**Kick-off: folding three-axis phone gimbal with pull-out rod and clip-on face tracker**

Our customer is a brand that sells online to people who film themselves: travellers, teachers and small traders. Most have never used a gimbal. They return anything that needs balancing weights or tools, or that arrives with its head loose. Plan for 60,000 a year. It is a mid-priced product, so cost decides every close call.

**What it must do**
- Hold phones 55 to 90 mm wide, 7 to 10 mm thick and up to 280 g, in landscape and portrait.
- Keep the picture level with the phone clamped up to 5 mm off centre along its length.
- Turn at least 300° in pan, 140° in tilt and 290° in roll, and follow hand movements of 120°/s.
- Extend by at least 150 mm.
- Let the user set the head's angle to the handle by hand, over at least 80°. It must stay there with the heaviest phone, even with the head level.
- Follow a face without an app on the phone. The tracker must come off by hand.
- Run seven hours on a charge.

**Limits**
- At most 450 g with the tracker, without the phone.
- At most 230 mm long when folded, with the phone off.
- Nothing may swing about in the carton. The packed product must survive a 1 m drop.
- Used in dry weather, and carried in bags with dust and some sand.
- No cable outside that can snag.

**What it must fit**
- A 1/4-20 tripod screw in the handle's end.
- USB-C charging from an ordinary 5 V supply.
- Air freight, so the battery needs UN 38.3 papers.

Processes, materials and suppliers are open. Please bring a layout with the loads worked out for each joint, and say plainly where it is weak.

# The design

**What the phone asks of each joint**

The phone weighs 2.7 N. With the head level, its centre lies 144 mm from the neck's pivot, which gives 0.28 × 9.81 × 0.144 = 0.40 N m. The arms and motors bring that to 0.55 N m. The fold carries 0.46 N m. These are hand-set joints and must hold without power.

The motors should carry only the imbalance. A phone 5 mm off centre gives 0.014 N m, a fortieth of the neck's load, so balance matters more than motor size.

**Where the arms go**

The order is pan, tilt, roll. I lean the upright arm outward, so that the tilt axis rises at 29° toward the phone. With a level tilt axis, the arm would have to reach the phone's centre, 111 mm above the fold at this phone height. The leaning arm is 73 mm long and folds over the handle more compactly.

The phone's centre lies 15 mm past the pan axis, on the side away from the arm. There its weight counters the arm and the tilt motor. The tilt and roll axes meet just behind the phone.

**Reaching 150 mm out of a short handle**

The folded head stands 64 mm above the handle's mouth, which leaves 166 mm of the 230 mm for the handle. One tube with 150 mm of travel and 33 mm of overlap is 183 mm long and doesn't fit. Two stages of 75 mm fit, but in a 143 mm handle, with tubes about 109 mm long, they leave 33 mm of overlap in the guide, where a level rod puts 1.3 N m. A longer handle would cure that, but I keep it short for the bag. Three stages of 59, 59 and 52 mm leave 49 mm there and give 170 mm of travel.

The tubes are drawn aluminium 6063, 13.4, 11 and 8.6 mm across with 0.85 mm walls. A groove along the front stops them twisting. The upper tube is worst off: 0.84 N m on about 33 mm³ is 25 MPa, far below the yield of at least 170 MPa. Nylon sleeves at the feet and film liners in the mouths guide the stages. Two squeezed rubber pads a stage hold the 5 N of head and phone. I expect a stage to slide at about 24 N.

**Neck and fold: one slips, one clicks**

The neck must stop at any angle, so it is a friction joint. Disc springs squeeze two nylon cheeks onto a zinc tongue with 670 N. Two faces at a friction of 0.27 and a mean radius of 3.4 mm slip at about 1.25 N m, more than twice the load. A hardened 8 mm washer spreads the force to 16 MPa on the nylon.

The fold has two useful positions, so it gets a detent: a hardened cam with 35° flanks under three disc springs. The notches lie 0.3 mm past the stops, so the cam presses the arm onto them and takes up the slack. With 150 N at 3.9 mm radius and greased steel, it holds 150 × 3.9 × tan 41° = 0.51 N m against 0.46. The knuckle's friction on the other ear adds about 0.1.

**One motor for three axes**

Geared servos have backlash that shows in the picture. I use the same direct-drive outer-rotor motor three times: 0.083 N m/A, 0.03 N m rated and 0.058 N m at 0.7 A.

- Roll: 0.014 N m from the phone and 0.009 from the tracker, at most 0.023.
- Tilt: a 10 mm phone's middle lies 7.1 mm ahead of the axis, which gives nearly 0.020. With the phone off centre and the tracker on, at most 0.027, and the roll motor's weight behind the axis takes some off.
- Pan: loaded only when the handle leans. A 280 g phone nearly cancels the arm, which leaves mainly the 0.014 of its own 5 mm; with a light phone, more of the arm's weight is left over, about 0.02 at 140 g. Reaching 120°/s in 0.1 s takes about 0.02 more, within the peak.

Each shaft runs in two MR115ZZ bearings, 8.7 mm apart. Forcing the neck puts 1.25 / 0.0087 = 144 N on each, against a static rating of 280 N.

**A clamp that centres the phone**

With one fixed jaw, a change from 55 to 90 mm shifts the phone's centre by 17.5 mm. Even when balanced for the middle width, the 8.75 mm error takes 0.024 N m of the motor's 0.030 and leaves too little for the tracker. So both jaws move, coupled by two racks and a pinion. Springs press with 7 to 13 N a jaw. The claws open to 90.1 mm and the pads shut to 50.7 mm.

**Held still in the carton**

The motors have no brakes, so a folded head would flap. Folding lays a fin on the cross arm between rails on both halves of the pan drum, which holds pan and tilt. The empty jaws shut further than on any phone, and a nose on the upper jaw drops into a keeper, which holds roll. The shut rod lands on a ribbed ledge in the handle. The fold has only its detent, so the gimbal ships in a moulded pulp tray that holds the folded head against the handle.

**Power and wires**

One protected 18650 cell, 2,600 mAh, lies beside the rod. A step-up converter gives 9 V and 2 A, enough for three motors at peak (about 16 W). No motor's joint turns a full circle, so wires run through the 2.8 mm shaft bores and slip rings aren't needed. A coiled four-core cable follows the rod. The tracker takes its power through spring contacts and needs no second battery.

**How the pieces are made**

At 60,000 a year, moulds pay for the housings: glass-filled nylon for the arms, the pan drum and the jaws, PC-ABS for the shells. Most walls have 0.7° of draft, and notches where mould halves shut on each other lean 3°. Motor bases are die-cast aluminium with the stator and bearing seats turned in one chucking. Hubs are sintered, and detents are metal injection moulded and hardened. Stators, rotors, bearings, cell, joystick, encoder and camera are bought.

**Building and opening it**

The rod is nested first and laid in the rear shell with boards and cell. Each motor is closed and preloaded on the bench. The head is then built outward from the rod, so that each cup is open when its lead arrives. Each lid goes on once the wires under it are plugged in. To change the cell, one peels off the grip pad, lifts the bonded mouth ring up the rod and undoes six screws. That is workshop service, not a user's job.

**Check against the brief**

- Phone size: met, 55 to 90 mm wide and 7 to 10 mm thick; the claws leave 10.2 mm above the back pad. A 90 mm phone passes the open claws with only 0.1 mm to spare, so it is best put in at a tilt. Side keys within the jaws' 42 mm may be pressed. That stays open: the pads need gaps there, and the buyer has to name the phones that count.
- 280 g, 5 mm off centre: within rated torque by calculation; to be tested. In portrait, friction alone holds the phone: two pads at 7 N need a coefficient of 0.2, which clean rubber exceeds.
- Turning: the stops allow 340°, 160° and 325°. That the longest phones clear the arms throughout is to be tested.
- 120°/s: torque suffices by calculation; to be tested.
- Extension: met, 170 mm.
- Head angle: met, 90°. Its hold is to be tested, as friction on nylon varies.
- Mass: met, 397 g estimated with tracker, and about 422 g with the larger cell that the run time needs.
- Folded length: met, about 207 mm, and at most 212 mm with the longer cell.
- Seven hours: missed at the worst loads above, otherwise to be tested. 9.6 Wh allows 1.4 W on average, and one motor at rated torque alone uses 1.3 W. A badly centred phone will cost run time: at 0.023 and 0.027 N m, roll and tilt alone take 1.8 W, which with the boards leaves five hours at most. The handle needs a 5,000 mAh 21700 cell, whose 18 Wh allow 2.6 W; it is thicker, 5 mm longer and about 25 g heavier. Whether the 0.8 W it leaves beside roll and tilt carries the boards, the converter's loss and pan is to be tested.
- Carton drop: to be tested in the pulp tray; without the tray it would be missed. The pan and tilt locks hold only while the fold's detent holds. The empty head puts 0.46 − 0.31 = 0.15 N m on the fold at 1 g, so its 0.6 N m gives at about 4 g. If carton and tray give way by 20 mm, a 1 m drop brings 50 g on average, or 7.5 N m. The tray has to take the other 6.9 N m at the tilt motor, 73 mm from the fold, which is about 95 N. It must also keep the rod shut, whose 24 N of friction give at about 10 g under the empty head's 2.3 N.
- Dust: the 0.4 mm drum gaps stop coarse dirt. Fine sand can enter; to be tested.
- Face following: to be tested. The tracker comes off by hand: met, as it slides off two dovetails and only two pairs of magnets hold it.
- No cable to snag: to be tested; at the neck, the fold and the lower jaw's leg the wires lie in open grooves.
- Tripod thread: met, a brass 1/4-20 insert 8 mm long. Its hold isn't shown: it is pressed in from below, and a tightened screw pulls it back out that way, so it needs a flange inside or a worked-out press fit.
- USB-C charging: to be tested; the handle has the opening for the plug.
- UN 38.3: to be tested.
- Cost: not costed.

The fold is the thinnest margin, about a tenth without the knuckle's friction, and 7% if a portrait phone sits 5 mm too high, which adds 0.014 N m. That tenth rests on my guess at the greased flanks' friction, so the fold's hold is to be tested with the heaviest phone. If it gives, stronger springs have to go in, though they make folding harder.

**Short run time and a head that can shake loose**

The model below still has the 18650 cell, and the tray has yet to be drawn. Before the handle's moulds are ordered, both shells have to be redrawn round the larger cell, with their ribs, screws and the rod's ledge, and the run time tested with a badly centred phone. The drop in the tray comes before the first carton ships, as only the tray keeps the fold and the rod shut.

design.py (build123d, millimetres) builds the pieces and their assembly, and ends with product, the parts list, where each made piece names the folder of its shop programs. Its other words: bodies: what moves as one, the first standing still; joins: how the copies of a body hold; joints: a tree, each at 0 in the pose drawn; stops: copies that meet at the end of a range; couples: gears, screws, belts and cables; followers: pushed along until they touch; springs: their two ends; cables: drawn only; order: each copy with the way it comes from, and how far; show: about six seconds of the product at work; stands: false if it is held, hung or bolted down; mounted: what a wall, door or bench holds; yearly: how many are made in a year; spec: the ratings, loads, sizes and flows of such a product; drives: what moves each axis; tools: tool points with their payload. Part 1 of 3:

FILE: design.py
"""Folding three-axis phone gimbal with a three-section pull-out rod and a clip-on face tracker."""
import functools
import math

from build123d import *


ADD, CUT, KEEP = Mode.ADD, Mode.SUBTRACT, Mode.INTERSECT
DRAFT = 0.7  # on moulded walls
SHUT_OFF = 3  # on the sides of notches, beside which the mould's halves shut on each other
CORNER_R, SEAT_R, RIB_R = 0.8, 0.5, 0.3  # inside, where moulded walls meet, in the rotors' seats and at the roots of ribs
GATE_ROOM = 0.6  # for a gate's vestige
PILOT, CLEAR, BOSS = 1.35, 1.9, 3.8  # for the 1.7 mm thread-forming screws
PCB = 0.8

NECK, PAN, TILT, ROLL = 28, 9, 1, -18
NECK_RANGE, PAN_RANGE, FOLD_RANGE, TILT_RANGE, ROLL_RANGE = 90, 340, 107, 160, 325
TILT_MIDDLE, ROLL_MIDDLE = 10, -68  # of their ranges, which take in the stowed angles; roll also takes in landscape and portrait
PAN_STOWED, TILT_STOWED, ROLL_STOWED = -90, 90, 90  # the cross arm hangs behind the grip, and the upper jaw lies over the keeper
STAND = 130  # the grip's mouth above the floor

# Grip: z along the rod from the mouth, the panel toward -y
GRIP_ROWS = [  # z, half width, front, rear, seam, fullness in front, fullness behind
    (-143, 15.2, -30, 8, -12, 2.5, 2.5),
    (-132, 15.6, -31.5, 9.8, -12, 2.7, 2.3),
    (-110, 16.2, -32.5, 10.6, -12, 2.8, 2.2),
    (-80, 16.2, -33, 10.6, -12, 2.9, 2.2),
    (-66, 16.2, -33.5, 10.6, -12, 3, 2.2),
    (-60, 16.5, -35, 11, -10.5, 3.4, 2.2),
    (-55, 17.6, -38, 12, -8, 4.6, 2.2),
    (-50, 18.8, -40, 14, -5, 6, 2.2),
    (-44, 20, -38.5, 16.8, -1.5, 6, 2.2),
    (-36, 20.6, -36, 17.8, 0, 6, 2.2),
    (-24, 20.6, -32, 18, 0, 6, 2.2),
    (-13, 20, -28, 18, 0, 5.5, 2.1),
    (-7, 19, -23, 18, 0, 3.3, 2),
    (-1.5, 18, -18.5, 18, 0, 2.1, 2),
]
GRIP_BASE, GRIP_TOP = GRIP_ROWS[0][0], GRIP_ROWS[-1][0]
GRIP_WALL, END_WALL, PAD_T, LIP_T, LIP_H = 2.3, 2, 1, 1, 1.2
PAD_OUTLINE = [(-14, -134.5), (20, -139), (20, -51), (-14, -52)]  # y, z
PALM_OUTLINE = [(-3, -71), (-6.5, -76), (-6.5, -132), (0, -137), (6.5, -132), (6.5, -76), (3, -71)]  # x, z
SHELL_SCREWS = [(s * x, y, z) for x, y, z in ((12.5, -6, -8), (10.9, -17, -57.5), (9.5, -17, -131.5)) for s in (-1, 1)]
CELL_D, CELL_L, CELL_Y, CELL_Z = 18.4, 67, -19.3, -128  # protected 18650
CELL_PLAY = 0.4
INSERT_D, INSERT_L, TRIPOD_D, TRIPOD_PITCH = 8, 8, 6.35, 1.27  # tripod socket 1/4-20 UNC, ISO 1222
LANYARD_Y, KEYWAY_X, KEYWAY_Y = (-21, -15.5), 8.5, -6
MAIN_Y, MAIN_Z, MAIN_W, MAIN_L, USB_X = -10, -32.5, 28, 41, 17.2
MAIN_SCREWS, MAIN_POST = [(11, 17), (11, -16.5), (-11, -16.5)], (-12.4, -5.5)
USB_WINDOW = (12.6, 6.8)  # passes a USB-C plug's body, 12.35 x 6.5
WHEEL_Z, WHEEL_X, WHEEL_D, WHEEL_T, WHEEL_CAP_D, WHEEL_CAP_T = -23, -22, 30, 11.3, 23.4, 1.5
ENCODER_SEAT, ENCODER_H, ENCODER_SHAFT = -17.6, 6.5, 13.5  # the shaft ends 0.7 short of the wheel cap's gate
TRIGGER_Z, TRIGGER_Y, TRIGGER_W, TRIGGER_L, TRIGGER_SCREW, TRIGGER_FLANGE = -35, 10.4, 11, 14, 11, 2.6
SWITCH_H, KEY_TRAVEL, KEY_PLAY = 2.5, 0.2, 0.2  # the play lies over each key's flange, so that no switch is held down
PANEL_AT, PANEL_SLOPE, PANEL_W, PANEL_L, PANEL_T = (0, -32.4, -31.5), 17.5, 30.5, 47, 1.5
PANEL_BOARD_Z, PANEL_SCREWS = -5, [(9, 1.2), (-9.5, -12.5), (-9.5, 14.5)]
STICK_AT, STICK_D, STICK_H, STICK_PIVOT, STICK_SWING = (-5.5, 2), 16, 5, -3.4, 12
KEYS, KEY_W, KEY_L = [(9.5, 10), (9.5, -7.5)], 7.6, 5.4
LIGHTS = [(-6 + 4 * k, -18.3) for k in range(4)]

# Rod: the guide in the grip, then the lower, middle and upper tube
TUBE_D, TUBE_WALL, TUBE_LENGTH = (15.8, 13.4, 11, 8.6), 0.85, (114, 109, 97, 85)
TRAVEL = (59, 59, 52)
TUBE_TOP = (-1, TRAVEL[0], sum(TRAVEL[:2]), sum(TRAVEL))
TUBE_FOOT = tuple(top - length for top, length in zip(TUBE_TOP, TUBE_LENGTH))
GROOVE_Y, GROOVE_DEPTH = 7.1, 0.6
LINER_T, LINER_GLUE, LINER_ARC = 0.25, 0.03, 300  # leaves 0.07 a side in tubes that are drawn to 0.03
SLEEVE_HEAD, SLEEVE_SPIGOT, SLEEVE_SLIT, PIP_Z, PIP_HOLE = 6, 6, 1.6, 3.5, 2.4
SLEEVE_WALL, TUBE_LEAD_IN = (1.9, 1, 1.3), 0.3
BRAKE_W, BRAKE_T, BRAKE_SQUEEZE, BRAKE_ANGLES = 2.6, 1.5, 0.35, (-40, 40)  # 60 Shore A: a stage slides at 24 N and carries 5
BRAKE_POCKET_L = 4  # leaves the squeezed pad room to spread
PEG_D, PEG_Z = 4, -103
LEDGE_Z, LEDGE_HOLE, GUSSET_X, ANCHOR_Z = TUBE_FOOT[0] - 0.85, 7, 6.4, -127  # the guide stands on the ledge, and the rod shuts against it
CRADLES = (-68, -90, LEDGE_Z)
CORD_D, CORD_COIL, CORD_TURNS = 1.5, 6.2, 26  # the rod's cable
SLACK_R, SLACK_TURNS, SLACK_Z = 2, 3, (92, 158)  # its slack in the upper tube
NECK_Z, NECK_R, NECK_DROP, TONGUE_W, TIP_D, TIP_PIN_Z, TIP_PIN_D = 6.3, 4.75, 7, 5.3, 12.4, -5, 1.5
COLLAR_W, CHEEK_FLOOR, NECK_RECESS = 15, 3.95, 8.2
NECK_DISC_D, NECK_DISC_T, NECK_DISC_H = 8, 0.5, 0.56  # two nested pairs face to face, 670 N over 0.28 mm: the neck slips at 1.25 N m and carries 0.55
NECK_WASHER_T, NECK_NUT_D, NECK_NUT_T, NECK_NUT_CORE, NECK_SCREW_L = 1, 7.6, 2.5, 2.3, 14  # washer and nut press the cheeks with 16 MPa

# Motor, the same in all three joints: z = 0 at the drum's seam, the rotor above it
DRUM_D, SEAM_GAP, STATOR_CUP, CUP_WALL = 35, 0.4, 11, 1.4
STATOR_D, STATOR_BORE, STACK_Z, STACK, COIL_H = 23, 13, 0.2, 4.5, 1.1
ROTOR_D, AIR_GAP, ROTOR_Z, ROTOR_H = 29, 0.3, -0.4, 5.8
BEARING_BORE, BEARING_D, BEARING_W, BEARING_Z = 5, 11, 4, (-6.8, 1.9)  # MR115ZZ, static rating 280 N: neck and fold put 150 N on each
PRELOAD = 0.04  # the spacer is this much shorter than the base's shoulder
SPACER_D, SPACER_BORE, SPACER_L = 6.46, 5.1, BEARING_Z[1] - BEARING_Z[0] - BEARING_W - PRELOAD
SHAFT_D, SHAFT_BORE, SHAFT_FLATS, SHAFT_PITCH, SHAFT_TOP = 5, 2.8, 4.4, 0.5, 10.6
POLE_D, POLE_BORE, POLE_T, POLE_Z = 9, 6.5, 2, -1.8  # the two-pole ring that tells the joint's angle at power-on
HUB_Z, WEB_Z, WEB_TOP, HAT_TOP = BEARING_Z[1] + BEARING_W, 6.3, 7.8, 9.1
HUB_D, HUB_FLAT, HUB_LAND, HUB_SCREW_R, HUB_SCREW_D, HUB_SCREW_L = 19, 8.5, 0.2, 7.2, 1.6, 3
HUB_SCREWS = [(HUB_SCREW_R * math.cos(math.radians(a)), HUB_SCREW_R * math.sin(math.radians(a))) for a in (30, 150, 270)]
LEG_Z, LEG_TOP, LEG_ROOT, LEG_R, MOTOR_BOARD_Z, SCREW_R = -3.5, -2.3, -1.3, 15.6, -4.6, 13.2
LEG_ANGLES, TOOTH_AT, TOOTH_ARC, ROLL_TOOTH_ARC = (0, 120, 240), 60, 6.5, 11
TOOTH_R, TOOTH_TIP, TOOTH_PLAY = 15.85, -2, 0.2  # the turning drum's stop tooth
MOTOR_SCREWS = [(SCREW_R * math.cos(math.radians(a)), SCREW_R * math.sin(math.radians(a))) for a in LEG_ANGLES]
LEADS_AT, LEADS_R = 300, 14  # where the three phase leads pass the board's edge

# Pan housing, fold hinge and arms
PAN_H, LID_T, FORK_W, FORK_GAP = 16.5, 1.2, 23, 10.55
HINGE_X, HINGE_Z, LEAN, EAR_D, EAR_L, CAP_T = 37, 14.5, 29, 17, 22, 2.5
KNUCKLE_R, KNUCKLE_W, HEEL = 7.5, 10.3, 6.3
STOP_BACKING = 2  # of the wall that stops the arm's heel, solid up to the housing's top
EAR_BORE, KNUCKLE_BORE = 5.15, 5.2  # as moulded, on the 5 mm shaft
DETENT_D, DETENT_FLATS, DETENT_T = 12.4, 9.6, 2
WEDGE_H, WEDGE_FLANK, PAST_STOP = 0.45, 35, 0.3  # in lithium grease the fold holds 0.62 N m on its stop, lets go at 0.9 and carries 0.46
CAM_LIFT = PAST_STOP * math.tan(math.radians(WEDGE_FLANK))
HINGE_SEAT, HINGE_FLANGE, HINGE_FLATS, HINGE_SHAFT_L, HINGE_DISC_H = 7.2, 9, 7, 19, 0.56
HINGE_DISC_D, DISC_RELIEF_D, DISC_RELIEF_FLOOR = 10, 10.8, 6.6  # the discs are wider than the cam's pocket, and follow the cam down into this relief
ARM_L, ARM_W, ARM_FACE, ARM_AXIS, SHOULDER, ARM_BEVEL = 73, 21, -1.2, -5, 10.6, 0.7
ARM_COVER_T, DUCT_W = 1.6, 3.2
TILT_H, REACH, SKEW, ROLL_BACK, TILT_BEVEL, FLARE_R = 14, 93, 15, 16.2, 1.1, 9
CROSS_W, CROSS_FACE, CROSS_START, CROSS_END, WELL_W = 18, 9.5, 17.7, 69, 5.6
CROSS_SCREWS = [(s * 5, z) for z in (27, 57) for s in (-1, 1)]

# Storage locks: folding lays the cross arm's fin between the rails of both pan drums, which holds pan and tilt;
# the empty jaws shut further than on any phone, and the upper jaw's nose drops into the keeper, which holds roll
RAIL_GAP, RAIL_W, RAIL_H = 3, 2, 1.7
FIN_T, FIN_Y, FIN_Z = 2.6, 20.5, (12, 26)
NOSE_W, NOSE_T, NOSE_Z, KEEPER_R, KEEPER_TOP = 5, 2.2, 3, 27.8, 5.7

# Clamp: x along the phone, y across it, z toward the screen from the roll drum's seam
PHONE_L, PHONE_W, PHONE_T, PHONE_MIN, PHONE_MAX = 141, 71, 7.7, 55, 90
PHONE_BUTTONS = ((-49, -45), (-41, -33), (-31, -23))
CLAMP_W, CLAMP_TOP, FACE_T, RUBBER_T, SQUEEZE = 43, 16.2, 1.5, 1, 0.15
JAW_W, CLAW_W, CLAW_TOP, JAW_BACK, JAW_OUT = 42, 7.5, 33, 10.6, 41.5
SADDLE_W, SADDLE_Z, STEP_Z = 17, 25.8, 28.4
JAW_Y = PHONE_W / 2 + RUBBER_T - SQUEEZE
LOCK_TRAVEL = 2  # of each jaw, past the narrowest phone
CLAW_TRAVEL = 2  # of each jaw, past the widest phone, so that its claws let that in
JAW_IN, JAW_OPEN = (PHONE_W - PHONE_MIN) / 2 + LOCK_TRAVEL, (PHONE_MAX - PHONE_W) / 2 + CLAW_TRAVEL
CLAMP_HALF = JAW_Y - JAW_IN
MODULE, PINION_TEETH, RACK_Z, RACK_BACK, SLIDE_TOP, LEG_TIP = 0.5, 18, 13.6, 8.4, 16, -14.5  # racks, legs and rods run in silicone grease
PINION_R, PINION_FLOOR = MODULE * PINION_TEETH / 2, 0.8
SPRING_X, SPRING_Z, SPRING_D, SPRING_WIRE, SPRING_FREE, SPRING_FROM, SPRING_TO = 14.4, 13.8, 4.2, 0.5, 63, -12, 22.8  # 7 N shut, 13 N open
SPRING_ROD_D, SPRING_ROD_L, POST_L = 2, 50, 2.8
IMU_Z, IMU_SCREW, FACE_SCREW = 12.6, 12, 21
PHONE_Z = CLAMP_TOP + FACE_T + RUBBER_T - SQUEEZE

# Tracker: y = 0 on the jaw, z = 0 at its back
TRACKER_W, TRACKER_H, TRACKER_T, TRACKER_Z, BAND_W, WINDOW_T = 41, 23, 13, 14.2, 10.5, 1.1
LENS_Y, LENS_RING, LENS_D, STATUS_AT = -11.5, 9.5, 5, (3.8, -18.8)
TRACKER_BOARD_Z, TRACKER_SCREWS = 5.6, [(-16.4, -18.6), (16.4, -18.6)]
TRACKER_KEY, TRACKER_KEY_D = (10.6, -18.2), 4.6
USB_NOTCH = 9.2  # for a USB-C socket's shell, 8.94 x 3.26
MAGNET_D, MAGNET_T, MAGNET_X, MAGNET_Z = 4, 2, 14, 9
DOVETAIL_X, DOVETAIL_W, DOVETAIL_H, DOVETAIL_L = 8, 2.8, 1.8, 9.5  # the tracker slides on from behind, and its key presses it home
CONTACT_W, CONTACT_H, CONTACT_PITCH, CONTACT_NOTCH, PADS_T = 9, 2.5, 2, 9.4, 2.6
CONTACT_Z, WIRE_SLOT = TRACKER_BOARD_Z - CONTACT_H / 2, (37.3, 38.6)

HERE = Location()
FRONT = Plane.XZ.location  # sketches in x and z, raised toward -y
SIDE = Plane.YZ.location  # sketches in y and z, raised toward +x
PANEL = Pos(*PANEL_AT) * Rot(90 - PANEL_SLOPE, 0, 0)
ROLL_SEAT = Pos(0, 0, REACH) * Rot(90 - SKEW, 0, 0) * Pos(0, 0, -ROLL_BACK) * Rot(0, 0, 90)  # on the cross arm


# Sketches and features that many pieces share
def rect(x0, x1, y0, y1, r=0):
    with BuildSketch() as s:
        with Locations(((x0 + x1) / 2, (y0 + y1) / 2)):
            RectangleRounded(abs(x1 - x0), abs(y1 - y0), r) if r else Rectangle(abs(x1 - x0), abs(y1 - y0))
    return s.sketch


def disc(d, x=0, y=0):
    with BuildSketch() as s:
        with Locations((x, y)):
            Circle(d / 2)
    return s.sketch


def oval(length, width, x=0, y=0, turn=0):
    with BuildSketch() as s:
        with Locations((x, y)):
            SlotOverall(length, width, rotation=turn)
    return s.sketch


def flatted(d, across):
    with BuildSketch() as s:
        Circle(d / 2)
        Rectangle(2 * d, across, mode=KEEP)
    return s.sketch


def squared(d, across):
    with BuildSketch() as s:
        Circle(d / 2)
        Rectangle(across, across, mode=KEEP)
    return s.sketch


def outline(points):
    area = sum(a[0] * b[1] - a[1] * b[0] for a, b in zip(points, [*points[1:], points[0]]))
    with BuildSketch() as s:
        Polygon(*(points if area > 0 else points[::-1]), align=None)
    return s.sketch


def raised(sketch, z0, z1, draft=0, mode=ADD, at=HERE):
    """The sketch at z0, extruded to z1; with draft it narrows on the way."""
    for face in sketch.faces():
        solid = Solid.extrude(face, (0, 0, z1 - z0))
        if draft:
            walls = [f for f in solid.faces() if abs(f.normal_at().Z) < 0.5]
            solid = solid.draft(walls, Plane.XY, math.copysign(draft, z1 - z0))
        add(at * Pos(0, 0, z0) * solid, mode=mode)


def turned(profile, mode=ADD, at=HERE, arc=360):
    """A profile of (radius, z) revolved about z."""
    add(at * revolve(FRONT * outline(profile), Axis.Z, arc, mode=Mode.PRIVATE), mode=mode)


def pocket(sketch, mouth, floor, r=CORNER_R):
    """The room of a moulded pocket: its walls have draft, and meet the floor in a radius."""
    with BuildPart() as room:
        raised(sketch, mouth, floor, DRAFT)
        fillet(room.edges().group_by(Axis.Z)[0 if floor < mouth else -1], r)
    return room.part


def notch(x0, x1, floor, mouth):
    """A notch's section, from x0 to x1 at its floor; its sides lean."""
    lean = abs(mouth - floor) * math.tan(math.radians(SHUT_OFF))
    return outline([(x0, floor), (x1, floor), (x1 + lean, mouth), (x0 - lean, mouth)])


def pilot_hole(x, y, mouth, floor, at=HERE, draft=0):
    way, taper = math.copysign(0.3, floor - mouth), abs(floor - mouth) * math.tan(math.radians(draft))
    turned([(0, mouth), (PILOT / 2 + 0.25, mouth), (PILOT / 2, mouth + way), (PILOT / 2 - taper, floor), (0, floor)], CUT, at * Pos(x, y))


# Grip
def grip_row(z):
    """The grip's section at z, on curves through the rows that never overshoot them."""
    k = max(i for i, row in enumerate(GRIP_ROWS[:-1]) if row[0] <= z or i == 0)
    rate = lambda i, c: (GRIP_ROWS[i + 1][c] - GRIP_ROWS[i][c]) / (GRIP_ROWS[i + 1][0] - GRIP_ROWS[i][0])

    def slope(i, c):
        p, q = rate(max(i - 1, 0), c), rate(min(i, len(GRIP_ROWS) - 2), c)
        return 2 * p * q / (p + q) if p * q > 0 else 0

    a, b = GRIP_ROWS[k], GRIP_ROWS[k + 1]
    h = b[0] - a[0]
    t = (z - a[0]) / h
    return [(1 + 2 * t) * (1 - t) ** 2 * a[c] + t * (1 - t) ** 2 * h * slope(k, c) + t * t * (3 - 2 * t) * b[c] + t * t * (t - 1) * h * slope(k + 1, c) for c in range(1, 7)]


def grip_points(z, count=28):
    half, front, rear, seam, n_front, n_rear = grip_row(z)
    points = []
    for k in range(count):
        a = 2 * math.pi * k / count
        depth, n = (rear - seam, n_rear) if math.cos(a) > 0 else (seam - front, n_front)
        r = (abs(math.sin(a)) ** n + abs(math.cos(a)) ** n) ** (-1 / n)
        lean = 1 - 0.012 * (n - 2) * abs(r * math.cos(a))  # draft on the full sections
        points.append(Vector(-half * lean * r * math.sin(a), seam + depth * r * math.cos(a), z))
    return points


@functools.cache
def grip_body(inset=0.0):
    """The grip's outer shape, or the shape that lies so far under its skin."""
    wires, count = [], 36
    for k in range(count + 1):
        z = GRIP_BASE + (GRIP_TOP - GRIP_BASE) * k / count
        ring, below, above = grip_points(z), grip_points(z - 2), grip_points(z + 2)
        points = []
        for i, p in enumerate(ring):
            along = ring[(i + 1) % len(ring)] - ring[i - 1]
            out = Vector(along.Y, -along.X, 0).normalized()
            points.append(p - out * inset * math.hypot(1, (above[i] - below[i]).dot(out) / 4))
        wires.append(Wire([Edge.make_spline(points, periodic=True, parameters=list(range(len(points) + 1)))]))
    return Solid.make_loft(wires)


@functools.cache
def behind_seam(shift=0.0):
    """All that lies behind the seam between the two shells."""
    line = [(grip_row(z)[3] + shift, z) for z in (-66, -60, -55, -50, -44, -36)]
    with BuildPart() as region:
        with BuildSketch(Plane.YZ):
            with BuildLine():
                Spline(*line, tangents=((0, 1), (0, 1)))
                Polyline(line[-1], (line[-1][0], 40), (70, 40), (70, -190), (line[0][0], -190), line[0])
            make_face()
        extrude(amount=70, both=True)
    return region.part


def between_ends():
    """The height between the grip's end walls, whose inner faces have draft."""
    with BuildPart() as span:
        low, high, low_seam = GRIP_BASE + END_WALL, GRIP_TOP - END_WALL, GRIP_ROWS[0][4]
        raised(outline([(low_seam, low), (50, low + 0.9), (50, high - 0.7), (0, high), (-50, high - 0.7), (-50, low + 0.6)]), -40, 40, at=SIDE)
    return span.part


@functools.cache
def grip_room(inset=GRIP_WALL):
    with BuildPart() as room:
        add(grip_body(inset))
        add(between_ends(), mode=KEEP)
    return room.part


def grip_rib(z, points, root, tip, seats=()):
    """A rib across the grip, from the wall at y = root to its tip, with round seats (diameter, y)."""
    with BuildPart() as rib:
        raised(outline(points), z - 1, z + 1)
        raised(outline([(root, z - 0.9), (tip, z - 0.6), (tip, z + 0.6), (root, z + 0.9)]), -25, 25, mode=KEEP, at=SIDE)
        for d, y in seats:
            raised(disc(d, 0, y), z - 2, z + 2, mode=CUT)
    return rib.part


WHEEL_AXIS = Pos(0, 0, WHEEL_Z) * Rot(0, -90, 0)
GUIDE_SEAT = (TUBE_D[0] + 0.06, 0)
CELL_SEAT, CELL_ROOM = (CELL_D + CELL_PLAY, CELL_Y + CELL_PLAY / 2 - 0.02), (CELL_D + 2 * CELL_PLAY, CELL_Y)  # the foam presses the cell into the front seats


def wheel_boss():
    with BuildPart() as boss:
        turned([(0, -ENCODER_SEAT + 1.2), (7, -ENCODER_SEAT + 1.2), (7, -WHEEL_X - 0.75), (0, -WHEEL_X - 0.6)], at=WHEEL_AXIS)
    return boss.part


def encoder_pad(side):
    raised(outline([(-21, 0), (ENCODER_SEAT - 0.1, 0), (ENCODER_SEAT + 0.12, side * 20), (-21, side * 20)]), WHEEL_Z - 7.2, WHEEL_Z + 7.2)


def floor_pad(plan, height):
    """A pad on the grip's floor, whose top falls toward the seam."""
    with BuildPart() as pad:
        raised(plan, GRIP_BASE + 1, GRIP_BASE + height + 1)
        raised(outline([(-10, GRIP_BASE), (-10, GRIP_BASE + height - 0.1), (12, GRIP_BASE + height + 0.3), (12, GRIP_BASE)]), -15, 15, mode=KEEP, at=SIDE)
    return pad.part


def grip_openings():
    """Cuts the mouth and the encoder's hole, half of which lies in each shell."""
    raised(disc(TUBE_D[0] + 3.3), GRIP_TOP - END_WALL - 0.6, 0, mode=CUT)
    raised(disc(7.1), -ENCODER_SEAT - 1, -WHEEL_X, mode=CUT, at=WHEEL_AXIS)


def front_inside():
    with BuildPart() as inside:
        for z in CRADLES:
            add(grip_rib(z, [(-18, -36), (18, -36), (18, CELL_Y - 1.5), (-18, CELL_Y - 1.5)], -36, CELL_Y, [CELL_SEAT]))
        add(grip_rib(CELL_Z + CELL_L + 0.9 + CELL_PLAY, [(-4.8, -38), (4.8, -38), (4.2, -5), (-4.2, -5)], -38, -5, [GUIDE_SEAT]))
        add(grip_rib(CELL_Z - 0.9 - CELL_PLAY / 2, [(-5, -34), (5, -34), (4.6, -16), (-4.6, -16)], -34, -16))
        for x, y, z in SHELL_SCREWS:
            raised(disc(BOSS + 0.4, x, z), 20 - y, -y, DRAFT, at=FRONT)
        encoder_pad(-1)
        add(grip_body(1.6), mode=KEEP)
    return inside.part


def front_room():
    with BuildPart() as room:
        add(grip_room())
        raised(rect(-30, 30, -26, 40), -PANEL_T - 1.8, 20, mode=CUT, at=PANEL)
    return room.part


def seam_band(inset, height):
    with BuildPart() as band:
        add(grip_room(inset))
        add(behind_seam(-height), mode=KEEP)
        add(behind_seam(0.5), mode=CUT)
    return band.part


def palm_rest():
    with BuildPart() as palm:
        add(grip_body(-0.6))
        raised(outline(PALM_OUTLINE), 25, 40, mode=KEEP, at=FRONT)
    return palm.part


def make_front_shell():
    with BuildPart() as shell:
        add(grip_body())
        add(palm_rest())
        raised(rect(-30, 30, -30, 40), -PANEL_T, 20, mode=CUT, at=PANEL)  # the deck
        add(front_room(), mode=CUT)
        add(wheel_boss())
        add(behind_seam(), mode=CUT)
        add(seam_band(GRIP_WALL - LIP_T - 0.1, LIP_H + 0.2), mode=CUT)  # rebate for the rear shell's lip
        add(front_inside())
        grip_openings()
        raised(rect(-13.7, 13.7, -50.8, -14.5, 2), 21, 45, mode=CUT, at=FRONT)  # window under the panel
        raised(oval(*USB_WINDOW, MAIN_Y - PCB - 1.6, MAIN_Z, 90), 15.5, 25, mode=CUT, at=SIDE)
        for y in LANYARD_Y:
            raised(rect(-3, 3, y - 1.7, y + 1.7, 0.5), GRIP_BASE - 1, GRIP_BASE + END_WALL + 0.6, mode=CUT)
        for x, y, z in SHELL_SCREWS:
            pilot_hole(x, z, -y, 7.5 - y, FRONT)
    return shell.part


def guide_peg():
    """Keys the guide against twist; it ends short of the bore, and leaves the end load to the ledge."""
    with BuildPart() as peg:
        raised(disc(PEG_D - 0.06, 0, PEG_Z) & rect(-3, 3, PEG_Z - PEG_D / 2 + 0.3, PEG_Z + PEG_D / 2 - 0.3), -10, -6, at=FRONT)
        raised(disc(2 * bore_radius(0) + 0.1), PEG_Z - PEG_D, PEG_Z + PEG_D, mode=CUT)
    return peg.part


def rear_inside():
    with BuildPart() as inside:
        for z in CRADLES:
            seam = grip_row(z)[3]
            right = [(18, 12), (18, seam + 0.3), (12.6, seam + 0.3), (12.4, -16)]
            if z > TUBE_FOOT[0]:
                right, seat = right + [(8.3, -16), (GUIDE_SEAT[0] / 2 - 0.02, 0.5)], GUIDE_SEAT
            else:
                right, seat = right + [(8.3, -16), (8.2, -6.5), (LEDGE_HOLE / 2 + 0.1, -6.5), (LEDGE_HOLE / 2 - 0.02, 0.3)], (LEDGE_HOLE, 0)
            add(grip_rib(z, right + [(-x, y) for x, y in right[::-1]], 12, -16, [CELL_ROOM, seat]))
        for s in (-1, 1):  # gussets lead the ledge's load to the floor
            raised(outline([(s * (GUSSET_X + dx), y) for dx, y in ((-0.75, 12), (-0.55, -6), (0.55, -6), (0.75, 12))]), GRIP_BASE + 1, LEDGE_Z)
        raised(rect(GUSSET_X - 1, GUSSET_X + 1, -7, -3.4), ANCHOR_Z - CORD_D / 2 + 0.05, ANCHOR_Z + CORD_D / 2 - 0.05, mode=CUT)  # grips the rod's cable
        for x, y, z in SHELL_SCREWS:
            raised(disc(6, x, z), -18, -y, 0.5, at=FRONT)
        for x, z in MAIN_SCREWS:
            raised(disc(BOSS + 0.7, x, MAIN_Z + z), -18, -MAIN_Y, DRAFT, at=FRONT)
        raised(oval(4, 2, MAIN_POST[0], MAIN_Z + MAIN_POST[1]), -18, -MAIN_Y - 0.05, DRAFT, at=FRONT)  # backs the board where the wheel's and trigger's plugs are pressed in
        for s in (-1, 1):
            raised(disc(BOSS + 0.2, 0, TRIGGER_Z + s * TRIGGER_SCREW), -18, -TRIGGER_Y, DRAFT, at=FRONT)
        raised(rect(-7, 7, TRIGGER_Z - 9.5, TRIGGER_Z + 9.5, 2), -18, -TRIGGER_Y - 4, at=FRONT)
        add(guide_peg())
        back = ENCODER_SEAT + ENCODER_H + PCB
        raised(outline([(back - 0.02, 18), (back + 0.14, 2), (back + 1.2, 2), (back + 1.5, 18)]), WHEEL_Z - 1.5, WHEEL_Z + 1.5)  # backs the wheel board
        raised(rect(ENCODER_SEAT - 2, ENCODER_SEAT + 5, WHEEL_Z - 0.7, WHEEL_Z + 0.7), -16, -6.65, DRAFT, at=FRONT)
        encoder_pad(1)
        add(floor_pad(disc(12) + outline([(-6, 0), (6, 0), (6.2, 10), (-6.2, 10)]), INSERT_L + 2.1))
        for s in (-1, 1):
            add(floor_pad(rect(s * 4, s * 14, KEYWAY_Y - 2.7, 8), 3))
        add(grip_body(1.6), mode=KEEP)
    return inside.part


def pad_seat():
    with BuildPart() as seat:
        raised(outline(PAD_OUTLINE), -25, 25, at=SIDE)
        add(grip_body(PAD_T), mode=CUT)
    return seat.part


def seam_lip():
    with BuildPart() as lip:
        add(seam_band(GRIP_WALL - LIP_T, LIP_H))
        raised(rect(-30, 30, -30, 30), WHEEL_Z - 7.5, WHEEL_Z + 7.5, mode=CUT)
    return lip.part


def rear_room():
    with BuildPart() as room:
        add(grip_room())
        fillet([e for e in room.edges().filter_by(GeomType.BSPLINE) if e.bounding_box().size.Z < END_WALL], CORNER_R)
    return room.part


def rib_roots(shell):
    """Where the cradles and the ledge meet the wall, and the gussets meet wall and ledge."""
    curves = [e for e in shell.edges().filter_by(GeomType.BSPLINE) if e.length > 5]
    across = [e for e in curves if e.bounding_box().size.Z < 1 and any(abs(e.center().Z - z) < 1.2 for z in CRADLES)]
    gussets = [e for e in shell.edges() if e.length > 10 and abs(abs(e.center().X) - GUSSET_X) < 1 and ANCHOR_Z < e.center().Z < LEDGE_Z and e.center().Y > -5]
    return across + gussets


def make_rear_shell():
    with BuildPart() as shell:
        add(grip_body())
        add(pad_seat(), mode=CUT)
        add(behind_seam(), mode=KEEP)
        add(seam_lip())
        add(rear_room(), mode=CUT)
        add(wheel_boss() & behind_seam())
        raised(outline([(ENCODER_SEAT - 0.05, -2), (ENCODER_SEAT + 0.03, 6.9), (-14, 6.9), (-14, -2)]), WHEEL_Z - 6.3, WHEEL_Z + 6.3, mode=CUT)  # the encoder's seat
        add(rear_inside())
        fillet(rib_roots(shell), RIB_R)
        grip_openings()
        turned([(0, 0), (14, 0), (10.5, 8), (0, 8)], CUT, Pos(0, 20.2, GRIP_BASE - 0.5))
        turned([(0, -1), (INSERT_D / 2 - 0.02, -1), (INSERT_D / 2 - 0.02, INSERT_L), (3.3, INSERT_L), (3.3, INSERT_L + 0.8), (0, INSERT_L + 0.8)], CUT, Pos(0, 0, GRIP_BASE))
        for s in (-1, 1):
            raised(oval(4.6, 2.4, s * KEYWAY_X, KEYWAY_Y), GRIP_BASE - 1, GRIP_BASE + 1.6, mode=CUT)
            pilot_hole(0, TRIGGER_Z + s * TRIGGER_SCREW, -TRIGGER_Y, -TRIGGER_Y - 4.3, FRONT, DRAFT)
        raised(rect(-TRIGGER_W / 2 - 0.2, TRIGGER_W / 2 + 0.2, TRIGGER_Z - TRIGGER_L / 2 - 0.2, TRIGGER_Z + TRIGGER_L / 2 + 0.2, 3.2), -TRIGGER_Y - 2, -20, mode=CUT, at=FRONT)
        for x, y, z in SHELL_SCREWS:
            turned([(0, -y + 1), (CLEAR / 2, -y + 1), (CLEAR / 2, -y - 1.5), (1.75, -y - 1.5), (2.1, -20), (0, -20)], CUT, FRONT * Pos(x, z))
        for x, z in MAIN_SCREWS:
            pilot_hole(x, MAIN_Z + z, -MAIN_Y, -MAIN_Y - 5.8, FRONT, DRAFT)
    return shell.part


def make_grip_pad():
    with BuildPart() as pad:
        add(grip_body())
        raised(outline([(y, z + (0.1 if z < -100 else -0.1)) for y, z in PAD_OUTLINE]), -25, 25, mode=KEEP, at=SIDE)
        add(behind_seam(0.15), mode=KEEP)
        add(grip_body(PAD_T - 0.03), mode=CUT)
    return pad.part


def make_mouth_ring():
    guide, socket = TUBE_D[0] / 2 + 0.04, TUBE_D[0] / 2 + 1.6
    with BuildPart() as ring:
        turned([(TUBE_D[1] / 2 + 0.2, -0.05), (10, -0.05), (10.3, 4), (13.5, 4), (16.6, 2), (17.7, 0.3), (17.8, GRIP_TOP), (16.3, GRIP_TOP), (16.2, 0), (13, 2.6), (11.7, 2.6),
                (11.5, GRIP_TOP), (socket, GRIP_TOP), (socket, -3.6), (socket - 0.4, -4), (guide + 0.3, -4), (guide, -3.7), (guide, TUBE_TOP[0]), (TUBE_D[1] / 2 + 0.2, TUBE_TOP[0])])
    return ring.part


def make_tripod_insert():
    with BuildPart() as insert:
        turned([(TRIPOD_D / 2, 0), (INSERT_D / 2, 0), (INSERT_D / 2, INSERT_L - 0.3), (INSERT_D / 2 - 0.3, INSERT_L), (TRIPOD_D / 2, INSERT_L)])
    return insert.part


def make_panel():
    w, l = PANEL_W / 2, PANEL_L / 2
    with BuildPart() as panel:
        with BuildSketch():
            with BuildLine():
                for s in (-1, 1):
                    ThreePointArc((-w, s * (l - 3.5)), (0, s * l), (w, s * (l - 3.5)))
                    Polyline([(s * x, y) for x, y in ((w, 3.5 - l), (w, -11.5), (w + 1.3, -10), (w + 1.3, 10), (w, 11.5), (w, l - 3.5))])
            make_face()
        extrude(amount=-PANEL_T)
        chamfer(panel.edges().group_by(Axis.Z)[-1], 0.4)
        for x, y in PANEL_SCREWS:
            raised(disc(BOSS, x, y), -PANEL_T, PANEL_BOARD_Z, DRAFT)
            pilot_hole(x, y, PANEL_BOARD_Z, -0.75)
        for s in (-1, 1):
            raised(rect(s * 12.3, s * 13.6, -16, -11.5), -PANEL_T, -PANEL_T - 1.5)  # locates it in the window
        raised(disc(9, *STICK_AT), -2, 1, mode=CUT)
        for x, y in KEYS:
            raised(oval(KEY_W + 0.4, KEY_L + 0.4, x, y), -2, 1, mode=CUT)
        for x, y in LIGHTS:
            raised(rect(x - 1.4, x + 1.4, y - 0.6, y + 0.6), -2, 1, mode=CUT)
    return panel.part


def make_light_bar():
    with BuildPart() as bar:
        raised(rect(LIGHTS[0][0] - 2.2, LIGHTS[-1][0] + 2.2, LIGHTS[0][1] - 0.9, LIGHTS[0][1] + 1.4), -PANEL_T, -PANEL_T - 1)
        for x, y in LIGHTS:
            raised(rect(x - 1.35, x + 1.35, y - 0.55, y + 0.55), -PANEL_T, 0)
    return bar.part


def make_key():
    with BuildPart() as key:
        raised(oval(KEY_W, KEY_L), -PANEL_T - KEY_PLAY, 0.7)
        chamfer(key.edges().group_by(Axis.Z)[-1], 0.4)
        raised(rect(-KEY_W / 2, KEY_W / 2, -KEY_L / 2 - 1.2, KEY_L / 2 + 1.2, 1.5), -PANEL_T - KEY_PLAY, -PANEL_T - 1.3)
        raised(disc(3.2), PANEL_BOARD_Z + SWITCH_H, -PANEL_T - 2, mode=CUT)  # takes the switch's button
    return key.part


def make_stick_cap():
    r = STICK_D / 2
    with BuildPart() as cap:
        turned([(0, STICK_H - 0.6), (r - 3.5, STICK_H - 0.5), (r - 1.6, STICK_H), (r - 0.5, STICK_H), (r, STICK_H - 0.6), (r, STICK_H - 2), (r - 1, STICK_H - 2.4), (2.55, STICK_H - 2.4), (2.5, -1.2), (0, -1.2)])
        turned([(0, -1.2), (1.55, -1.2), (1.25, -0.85), (1.25, -0.75), (1.5, -0.5), (1.5, STICK_H - 2.4), (0, STICK_H - 2.4)], CUT)  # the bead snaps under the lever's head
        for turn in (0, 90):
            raised(rect(-3, 3, -0.35, 0.35), -1.2, STICK_H - 2.4, 0.5, CUT, Rot(0, 0, turn))
    return cap.part


def make_trigger():
    with BuildPart() as trigger:
        raised(rect(-TRIGGER_W / 2, TRIGGER_W / 2, -TRIGGER_L / 2, TRIGGER_L / 2, 3), 4 - KEY_PLAY, 9.5, DRAFT)
        fillet(trigger.edges().group_by(Axis.Z)[-1], 1.2)
        raised(rect(-TRIGGER_W / 2, TRIGGER_W / 2, -TRIGGER_L / 2 - 1.6, TRIGGER_L / 2 + 1.6, 2), TRIGGER_FLANGE, 4 - KEY_PLAY)
        raised(rect(-TRIGGER_W / 2 + 1.4, TRIGGER_W / 2 - 1.4, -TRIGGER_L / 2 + 1.4, TRIGGER_L / 2 - 1.4, 1.6), TRIGGER_FLANGE, 8, DRAFT, CUT)
        raised(disc(2.6), 8.1, SWITCH_H, DRAFT)
    return trigger.part


def make_wheel():
    r, seat = WHEEL_D / 2, WHEEL_T - WHEEL_CAP_T
    with BuildPart() as wheel:
        turned([(0, 2.8), (4.4, 2.8), (4.5, seat - 1.4), (r - 2.4, seat - 1.4), (r - 1.6, seat - 2.2), (r - 1.4, 0), (r + 0.2, 0), (r, WHEEL_T - 1.8), (r - 1.2, WHEEL_T),
                (WHEEL_CAP_D / 2 + 0.6, WHEEL_T), (WHEEL_CAP_D / 2 + 0.6, seat + 0.4), (WHEEL_CAP_D / 2 + 0.05, seat + 0.4), (WHEEL_CAP_D / 2 + 0.05, seat), (0, seat)])
        raised(rect(-1, 1, r - 2.4, r - 0.2), WHEEL_T - 1.8, WHEEL_T + 0.5, at=Rot(0, 0, -42))  # index nub
        raised(disc(6.18) - rect(-3, 3, 1.59, 4), 2.8, WHEEL_T, 0.5, CUT)  # for the encoder's 6 mm D-shaft
    return wheel.part


def make_wheel_cap():
    with BuildPart() as cap:
        turned([(0, 0), (WHEEL_CAP_D / 2, 0), (WHEEL_CAP_D / 2, WHEEL_CAP_T - 0.3), (WHEEL_CAP_D / 2 - 0.3, WHEEL_CAP_T), (0, WHEEL_CAP_T)])
        with Locations((0, 0, WHEEL_CAP_T - 0.3 + 200)):
            Sphere(200, mode=CUT)  # dished
    return cap.part


def make_cell_foam():
    with BuildPart() as foam:
        raised(rect(-3.5, 3.5, -9, 9, 1), 0, 3)
    return foam.part


# Rod
def groove_radius(r):
    """The groove's arc where it meets a round face of radius r; the grooves of all tubes nest."""
    return GROOVE_Y - r + GROOVE_DEPTH


def grooved(r):
    with BuildSketch() as s:
        Circle(r)
        if groove_radius(r) > 0:
            with Locations((0, -GROOVE_Y)):
                Circle(groove_radius(r), mode=CUT)
    return s.sketch


def bore_radius(k):
    return TUBE_D[k] / 2 - TUBE_WALL


def tube(k):
    with BuildPart() as section:
        raised(grooved(TUBE_D[k] / 2), 0, TUBE_LENGTH[k])
        raised(grooved(bore_radius(k)), 0, TUBE_LENGTH[k], mode=CUT)
        if k < 3:  # leads the next stage's brake pads in
            turned([(0, 0), (bore_radius(k) + TUBE_LEAD_IN, 0), (0, bore_radius(k) + TUBE_LEAD_IN)], CUT)
        if k == 0:
            raised(disc(PEG_D, 0, PEG_Z - TUBE_FOOT[0]), -10, 0, mode=CUT, at=FRONT)
        else:
            raised(disc(PIP_HOLE, 0, PIP_Z), -10, 10, mode=CUT, at=SIDE)
        if k == 3:
            raised(disc(TIP_PIN_D, 0, TUBE_LENGTH[k] + TIP_PIN_Z), -10, 10, mode=CUT, at=SIDE)
    return section.part


def make_rod_guide():
    return tube(0)


def make_lower_tube():
    return tube(1)


def make_middle_tube():
    return tube(2)


def make_upper_tube():
    return tube(3)


def liner_length(k):
    return TUBE_TOP[k] - TUBE_FOOT[k + 1]


def liner(k):
    """Bonded in the mouth of tube k: it guides the next tube, and that tube's sleeve stops against it."""
    r = bore_radius(k) - LINER_GLUE
    with BuildPart() as film:
        turned([(r - LINER_T, 0), (r, 0), (r, liner_length(k)), (r - LINER_T, liner_length(k))], at=Rot(0, 0, 90 - LINER_ARC / 2), arc=LINER_ARC)
    return film.part


def make_guide_liner():
    return liner(0)


def make_lower_liner():
    return liner(1)


def make_middle_liner():
    return liner(2)


def brake_seat(k):
    return bore_radius(k - 1) - BRAKE_T + BRAKE_SQUEEZE


def make_brake_pad():
    with BuildPart() as pad:
        raised(rect(-BRAKE_W / 2, BRAKE_W / 2, -BRAKE_W / 2, BRAKE_W / 2), 0, BRAKE_T)
    return pad.part


def brake_pocket():
    return notch(-BRAKE_W / 2 - 0.05, BRAKE_W / 2 + 0.05, -BRAKE_POCKET_L, 0)


def sleeve(k):
    """A split ring in the foot of tube k: its pips place it and it is bonded there; its head runs in the tube round it.
    Each brake pad is shut in between its pocket's floor and the tube's end."""
    spigot, pads = bore_radius(k) - 0.02, bore_radius(k - 1) - 0.06
    bore, foot = spigot - SLEEVE_WALL[k - 1], -SLEEVE_HEAD
    with BuildPart() as ring:
        turned([(bore + 0.4, foot), (pads - 0.3, foot), (pads - 0.06, foot + 0.3), (pads, 0), (spigot, 0), (spigot - 0.06, SLEEVE_SPIGOT),
                (bore + 0.25, SLEEVE_SPIGOT), (bore + 0.06, SLEEVE_SPIGOT - 0.3), (bore, 0), (bore + 0.06, foot + 0.4)])
        for s in (-1, 1):
            raised(rect(s * (spigot - 0.2), s * 9, -1.15, 1.15), foot, 0, 0.6, CUT)
            raised(outline([(s * (spigot - 0.3), PIP_Z - 0.95), (s * (spigot + 0.4), PIP_Z - 0.95), (s * (spigot + 0.4), PIP_Z - 0.4), (s * (spigot - 0.3), PIP_Z + 1.3)]), -0.7, 0.7, at=FRONT)
        raised(disc(2 * groove_radius(bore_radius(k - 1)) + 0.18, 0, -GROOVE_Y), foot, 0, 0.6, CUT)  # runs on the bead, against twist
        for end in (foot, SLEEVE_SPIGOT):
            raised(rect(-SLEEVE_SLIT / 2, SLEEVE_SLIT / 2, 0, 9), end, 0, DRAFT, CUT)
        for a in BRAKE_ANGLES:
            raised(brake_pocket(), -brake_seat(k), -9, mode=CUT, at=Rot(0, 0, a) * FRONT)
        raised(rect(-1.9, 1.9, -9, 0), SLEEVE_SPIGOT, 0, DRAFT, CUT)
    return ring.part


def make_lower_sleeve():
    return sleeve(1)


def make_middle_sleeve():
    return sleeve(2)


def make_upper_sleeve():
    return sleeve(3)


def tip_seat_draft(plug):
    with BuildPart() as wedge:
        raised(outline([(0, 0), (7, 0.08), (7, -1), (-7, -1), (-7, 0.08)]), -7, 7, at=SIDE)
        raised(disc(2 * plug), -2, 1, mode=CUT)
    return wedge.part


TIP_FLANGE = NECK_Z - NECK_R - 0.05


def make_rod_tip(machined=True):
    plug, flange, cast = bore_radius(3) - 0.11, TIP_FLANGE, TONGUE_W / 2 + 0.3
    with BuildPart() as tip:
        turned([(0, -9), (plug - 0.4, -8.9), (plug, -8.5), (plug, 0), (TIP_D / 2 - 0.4, 0), (TIP_D / 2, 0.4), (TIP_D / 2, flange), (0, flange)])
        for s in (-1, 1):  # draft on the flange
            raised(outline([(0, flange), (s * 7, flange - 0.08), (s * 7, flange + 1), (0, flange + 1)]), -7, 7, mode=CUT, at=SIDE)
        add(tip_seat_draft(plug), mode=CUT)
        with BuildSketch(Plane.YZ):
            with Locations((0, NECK_Z)):
                Circle(NECK_R)
            with Locations((0, (NECK_Z + flange) / 2 - 0.1)):
                Rectangle(7.6, NECK_Z - flange + 0.2)
        extrude(amount=3, both=True)
        for s in (-1, 1):
            raised(outline([(s * cast, 0), (s * (cast - 0.1), 6), (s * 5, 6), (s * 5, -6), (s * (cast - 0.1), -6)]), flange, 12, mode=CUT)
        raised(outline([(-1.9, -5), (1.9, -5), (1.5, -2.5), (-1.5, -2.5)]), -10, 0, mode=CUT)  # clears the tube's bead
        add(cable_groove(), mode=CUT)
        if machined:
            for s in (-1, 1):  # the friction faces
                raised(rect(s * TONGUE_W / 2, s * 5, -6, 6), flange, 12, mode=CUT)
            raised(disc(3.1, 0, NECK_Z), -5, 5, mode=CUT, at=SIDE)
            raised(disc(TIP_PIN_D, 0, TIP_PIN_Z), -5, 5, mode=CUT, at=SIDE)
    return tip.part


def cable_groove():
    """The cable's way up the back of the rod tip and round the pivot."""
    with BuildPart() as groove:
        raised(outline([(-0.85, 0), (-1.1, 7), (1.1, 7), (0.85, 0), (1.1, -7), (-1.1, -7)]), -10, 12)
        raised(outline([(-8, -11), (1.4, -11), (1.4, -1), (2.6, NECK_Z - 1.5), (2.6, NECK_Z), (-2.6, NECK_Z), (-2.6, NECK_Z - 4.7), (-8, NECK_Z - 4.8)]), -2, 2, mode=CUT, at=SIDE)
        raised(disc(5.3, 0, NECK_Z), -2, 2, mode=CUT, at=SIDE)
    return groove.part

# Motor
def make_motor_base():
    seat, shoulder, foot = BEARING_D / 2 - 0.006, BEARING_D / 2 - 0.7, BEARING_Z[0]
    with BuildPart() as base:
        add(motor_base_casting())
        turned([(STATOR_BORE / 2 - 0.015, STACK_Z), (9, STACK_Z), (9, 7), (0, 7), (0, HUB_Z), (STATOR_BORE / 2 - 0.215, HUB_Z), (STATOR_BORE / 2 - 0.015, HUB_Z - 0.2)], CUT)
        turned([(0, foot), (seat, foot), (seat, foot + BEARING_W), (shoulder, foot + BEARING_W), (shoulder, BEARING_Z[1]), (seat, BEARING_Z[1]), (seat, HUB_Z - 0.2), (seat + 0.2, HUB_Z), (0, HUB_Z)], CUT)
        for x, y in MOTOR_SCREWS:
            raised(disc(CLEAR, x, y), -5, 0, mode=CUT)
    return base.part


def motor_base_casting():
    with BuildPart() as casting:
        turned([(4.5, BEARING_Z[0]), (6.5, BEARING_Z[0]), (6.6, LEG_Z), (7.2, LEG_Z), (6.85, HUB_Z), (4.1, HUB_Z)])
        for a, (x, y) in zip(LEG_ANGLES, MOTOR_SCREWS):
            raised(outline([(5.5, -3.8), (LEG_R, -2), (LEG_R, 2), (5.5, 3.8)]), LEG_Z, LEG_ROOT, 2, at=Rot(0, 0, a))
            raised(disc(3.8, x, y), LEG_Z, MOTOR_BOARD_Z + PCB)
        turned([(10.4, LEG_ROOT), (11.5, LEG_TOP), (17, LEG_TOP), (17, 0), (10.4, 0)], CUT)  # keeps the screws' heads under the rotor
    return casting.part


def flanged_shaft(flange, flange_t, length):
    r = SHAFT_D / 2 - 0.004
    turned([(SHAFT_BORE / 2 + 0.3, -flange_t), (flange / 2, -flange_t), (flange / 2, 0), (r, 0), (r, length - 0.35), (r - 0.35, length), (SHAFT_BORE / 2 + 0.3, length), (SHAFT_BORE / 2, length - 0.3), (SHAFT_BORE / 2, 0.3 - flange_t)])


MOTOR_SHAFT = (6.4, 1, SHAFT_TOP - BEARING_Z[0])  # flange, its thickness, length
HINGE_SHAFT = (HINGE_FLANGE, 1.2, HINGE_SHAFT_L)
FLATS_L, THREAD_L = SHAFT_TOP - HUB_Z + 0.2, 3.6


def make_motor_shaft():
    with BuildPart() as shaft:
        flanged_shaft(*MOTOR_SHAFT)
        for s in (-1, 1):
            raised(rect(-4, 4, s * SHAFT_FLATS / 2, s * 4), MOTOR_SHAFT[2] - FLATS_L, MOTOR_SHAFT[2], mode=CUT)
    return shaft.part


def make_bearing_spacer():  # between the inner rings: the nut clamps hub, rings and spacer, all of steel, against the shaft's flange
    with BuildPart() as spacer:
        raised(disc(SPACER_D), 0, SPACER_L)
        raised(disc(SPACER_BORE), 0, SPACER_L, mode=CUT)
    return spacer.part


def hub_plan(grow=0.0):
    """Round, with a flat that clocks the link."""
    return disc(HUB_D + 2 * grow) - rect(-HUB_D, HUB_D, HUB_FLAT + grow, HUB_D)


def hub_bore():
    return flatted(SHAFT_D + 0.04, SHAFT_FLATS + 0.04)


def make_rotor_hub(tapped=True):  # closes the motor on the bench; the next link is screwed to it
    with BuildPart() as hub:
        raised(hub_plan(), HUB_Z + HUB_LAND, WEB_TOP)
        turned([(0, HUB_Z), (3.4, HUB_Z), (3.4 + HUB_LAND, HUB_Z + HUB_LAND), (0, HUB_Z + HUB_LAND)])  # bears on the inner ring only
        raised(hub_bore(), HUB_Z, WEB_TOP, mode=CUT)
        if tapped:
            for x, y in HUB_SCREWS:
                raised(disc(HUB_SCREW_D, x, y), HUB_Z, WEB_TOP, mode=CUT)
    return hub.part


def stator_room():
    r = DRUM_D / 2 - CUP_WALL
    with BuildPart() as room:
        turned([(0, CUP_WALL - STATOR_CUP), (r - 0.6, CUP_WALL - STATOR_CUP), (r - 0.07, CUP_WALL + 0.5 - STATOR_CUP), (r + 0.05, 0), (0, 0)])
    return room.part


def stator_drum():
    with BuildPart() as drum:
        raised(disc(DRUM_D), -SEAM_GAP / 2, -STATOR_CUP, DRAFT)
        fillet(drum.edges().group_by(Axis.Z)[0], 0.7)
    return drum.part


def stator_fittings():
    """Three bosses with pads that centre the motor base, and the tooth that stops the rotor."""
    floor = CUP_WALL - STATOR_CUP - 0.2
    with BuildPart() as fittings:
        for a in LEG_ANGLES:
            raised(oval(5.4, BOSS, SCREW_R + 0.8), floor, MOTOR_BOARD_Z, DRAFT, at=Rot(0, 0, a))
            raised(rect(LEG_R + 0.15, 16.6, -1, 1), MOTOR_BOARD_Z - 0.5, LEG_TOP - 0.4, at=Rot(0, 0, a))
        raised(rect(14.9, 16.7, -0.95, 0.95), floor, -0.7, DRAFT, at=Rot(0, 0, TOOTH_AT))
    return fittings.part


def rotor_room():
    r, low = ROTOR_D / 2 + 0.03, ROTOR_Z + ROTOR_H
    with BuildPart() as room:
        turned([(0, -2.2), (15.03, -2.2), (15, ROTOR_Z), (r + 0.35, ROTOR_Z), (r + 0.08, ROTOR_Z + 0.3), (r, low), (r - 1.2, low), (r - 1.4, WEB_Z), (0, WEB_Z)])
        fillet(room.edges().filter_by_position(Axis.Z, low - 0.1, low + 0.1).sort_by(SortBy.LENGTH)[-1], SEAT_R)
    return room.part


def rotor_seat(travel, middle=0, tooth=TOOTH_ARC):
    """Hollows a drum for the rotor and seats it on the hub. Its tooth leaves the travel free, about the given middle angle."""
    turned([(14, 1), (14, TOOTH_TIP), (TOOTH_R, TOOTH_TIP), (TOOTH_R, 1)])
    arc = travel + tooth + 2
    turned([(13, ROTOR_Z), (13, -2.2), (16.5, -2.2), (16.5, ROTOR_Z)], CUT, Rot(0, 0, TOOTH_AT - middle - arc / 2), arc)
    turned([(0, WEB_Z), (HUB_D / 2 + 1.5, WEB_Z), (HUB_D / 2 + 1.4, HAT_TOP), (0, HAT_TOP)])
    add(rotor_room(), mode=CUT)
    raised(hub_plan(0.08), WEB_Z, WEB_TOP, mode=CUT)
    raised(hub_plan(0.48), WEB_Z, WEB_Z + 0.4, 45, CUT)  # lead-in
    raised(disc(9.8), WEB_TOP, HAT_TOP, mode=CUT)  # clears the nut
    for x, y in HUB_SCREWS:
        raised(disc(CLEAR, x, y), WEB_TOP, HAT_TOP, mode=CUT)


def neck_recess():
    """Takes the washer, the disc springs and the screw's head; it is open at the cheek's rounded corner."""
    return Pos(0, -STATOR_CUP - NECK_DROP) * (disc(NECK_RECESS) + rect(-6, 2.2, -6, 2.2))


def neck_nut_plan(grow=0.0):
    """Round, with one corner that keeps it from turning."""
    r = NECK_NUT_D / 2 + grow
    with BuildSketch() as plan:
        Circle(r)
        Rectangle(r, r, align=(Align.MIN, Align.MIN))
        fillet(plan.vertices().sort_by_distance((r, r, 0))[0], 1)
    return plan.sketch


def make_neck_nut(tapped=True):
    with BuildPart() as nut:
        raised(neck_nut_plan(), 0, NECK_NUT_T)
        raised(disc(3 if tapped else NECK_NUT_CORE), 0, NECK_NUT_T, mode=CUT)
    return nut.part


def lock_rails(z0, z1, at=HERE):
    """Two rails on a pan drum, toward -x."""
    for s in (-1, 1):
        raised(rect(-DRUM_D / 2 - RAIL_H, 1 - DRUM_D / 2, s * RAIL_GAP / 2, s * (RAIL_GAP / 2 + RAIL_W)), z0, z1, DRAFT, at=at)


def make_pan_base():
    pivot, top = -STATOR_CUP - NECK_DROP, -STATOR_CUP + 0.5
    with BuildPart() as base:
        with BuildSketch(Plane.XY.offset(top)) as collar:
            with Locations((0, 1.1)):
                Rectangle(COLLAR_W + 0.2, 2 * NECK_R + 2.2)
            fillet(collar.vertices().group_by(Axis.Y)[-1], 4)
            fillet(collar.vertices().group_by(Axis.Y)[0], 2)
        extrude(amount=pivot - NECK_R - top, taper=DRAFT)
        with BuildSketch(Plane.YZ):
            with Locations((-NECK_R, pivot - NECK_R)):
                Rectangle(2 * NECK_R, 2 * NECK_R)
            with Locations((0, pivot)):
                Circle(NECK_R - 0.02, mode=CUT)
        extrude(amount=COLLAR_W, both=True, mode=CUT)  # round, so that the rod swings to the front
        raised(rect(-TONGUE_W / 2 - 0.05, TONGUE_W / 2 + 0.05, -8, NECK_R + 0.6), pivot - NECK_R, top, 0.5, CUT)  # the cheeks lie on the tongue
        add(stator_drum())
        lock_rails(-SEAM_GAP / 2, 2 - STATOR_CUP, Rot(0, 0, PAN_STOWED))
        raised(oval(6, 2, -12.5, 0, 90), -STATOR_CUP, 0.4 - STATOR_CUP, mode=CUT)  # recess in the underside
        add(stator_room(), mode=CUT)
        add(stator_fittings())
        for x, y in MOTOR_SCREWS:
            pilot_hole(x, y, MOTOR_BOARD_Z, -9.1)
        for s in (-1, 1):
            raised(oval(7, 2, s * 5.2, 0.6, 90), top + 1, top - 2.6, DRAFT, CUT)  # cores the cheeks
        raised(oval(6.4, 3.6, 0, 1.9, 90), top + 1, top - 1, mode=CUT)  # passes the cable with its plug
        raised(disc(3.1, 0, pivot), -10, 10, mode=CUT, at=SIDE)
        raised(neck_recess(), CHEEK_FLOOR, 10, mode=CUT, at=SIDE)
        raised(Pos(0, pivot) * neck_nut_plan(0.06), -CHEEK_FLOOR, -10, mode=CUT, at=SIDE)
    return base.part


def pan_plan(inset, end):
    with BuildSketch() as plan:
        Circle(DRUM_D / 2 - inset)
        with Locations((end / 2, 0)):
            Rectangle(end, FORK_W - 2 * inset)
        fillet([v for v in plan.vertices() if 5 < v.X < end - 1], 8 + inset)
    return plan.sketch


def ear_outline(inset=0.0):
    return oval(EAR_L - 2 * inset, EAR_D - 2 * inset, turn=90 - LEAN)


FOLD_AXIS = Pos(HINGE_X, 0, HINGE_Z) * FRONT
EAR_AT = Rot(0, 0, 90 - LEAN) * Pos((EAR_D - EAR_L) / 2, 0) * Rot(0, 0, LEAN - 90)  # the pivot lies in the ear's upper end
PAN_END = HINGE_X - KNUCKLE_R - 0.9  # the wall between the ears
ROOM_END = PAN_END - STOP_BACKING  # the lid and the pockets are set in from here
FOLDED = math.radians(90 + LEAN - FOLD_RANGE)  # the folded arm's slope
PAN_KNEE = HINGE_X - (PAN_H + 0.03 - HINGE_Z + (ARM_FACE - ARM_AXIS) / math.cos(FOLDED)) / math.tan(FOLDED)


def pan_top(x):
    """The housing's top falls toward the hinge, and the folded arm lies on it."""
    return PAN_H - max(x - PAN_KNEE, 0) * math.tan(FOLDED)


def over_pan_top(depth):
    return outline([(x, pan_top(x) - depth) for x in (-25, PAN_KNEE, HINGE_X)] + [(HINGE_X, 20), (-25, 20)])


def fork_gap():
    """Between the ears: the slanted face stops the arm's heel."""
    lean = math.radians(LEAN)
    stop = lambda z: (HINGE_X - HEEL / math.cos(lean) + (z - HINGE_Z) * math.tan(lean), z)
    half, foot = FORK_GAP / 2, stop(HINGE_Z - 4.4)
    with BuildPart() as gap:
        raised(outline([(PAN_END - 4, 25), (PAN_END - 4, pan_top(PAN_END - 4) + 0.002), (PAN_END, pan_top(PAN_END) + 0.002), stop(pan_top(PAN_END) - 0.1), foot, (foot[0] - 0.3, -1), (50, -1), (50, 25)]), -7, 7, at=FRONT)
        raised(outline([(half + 0.15, -1), (half, HINGE_Z), (half + 0.11, 25), (-half - 0.11, 25), (-half, HINGE_Z), (-half - 0.15, -1)]), 15, 55, mode=KEEP, at=SIDE)
    return gap.part


def pan_lid(inset):
    with BuildPart() as lid:
        raised(pan_plan(inset, ROOM_END - inset), 5, PAN_H + 1)
        raised(over_pan_top(LID_T), -20, 20, mode=KEEP, at=FRONT)
    return lid.part


def cam_pocket():
    return squared(DETENT_D + 0.3, DETENT_FLATS + 0.2)


def cable_notch():
    return notch(-1.25, 1.25, HINGE_Z - 5.6, PAN_H)
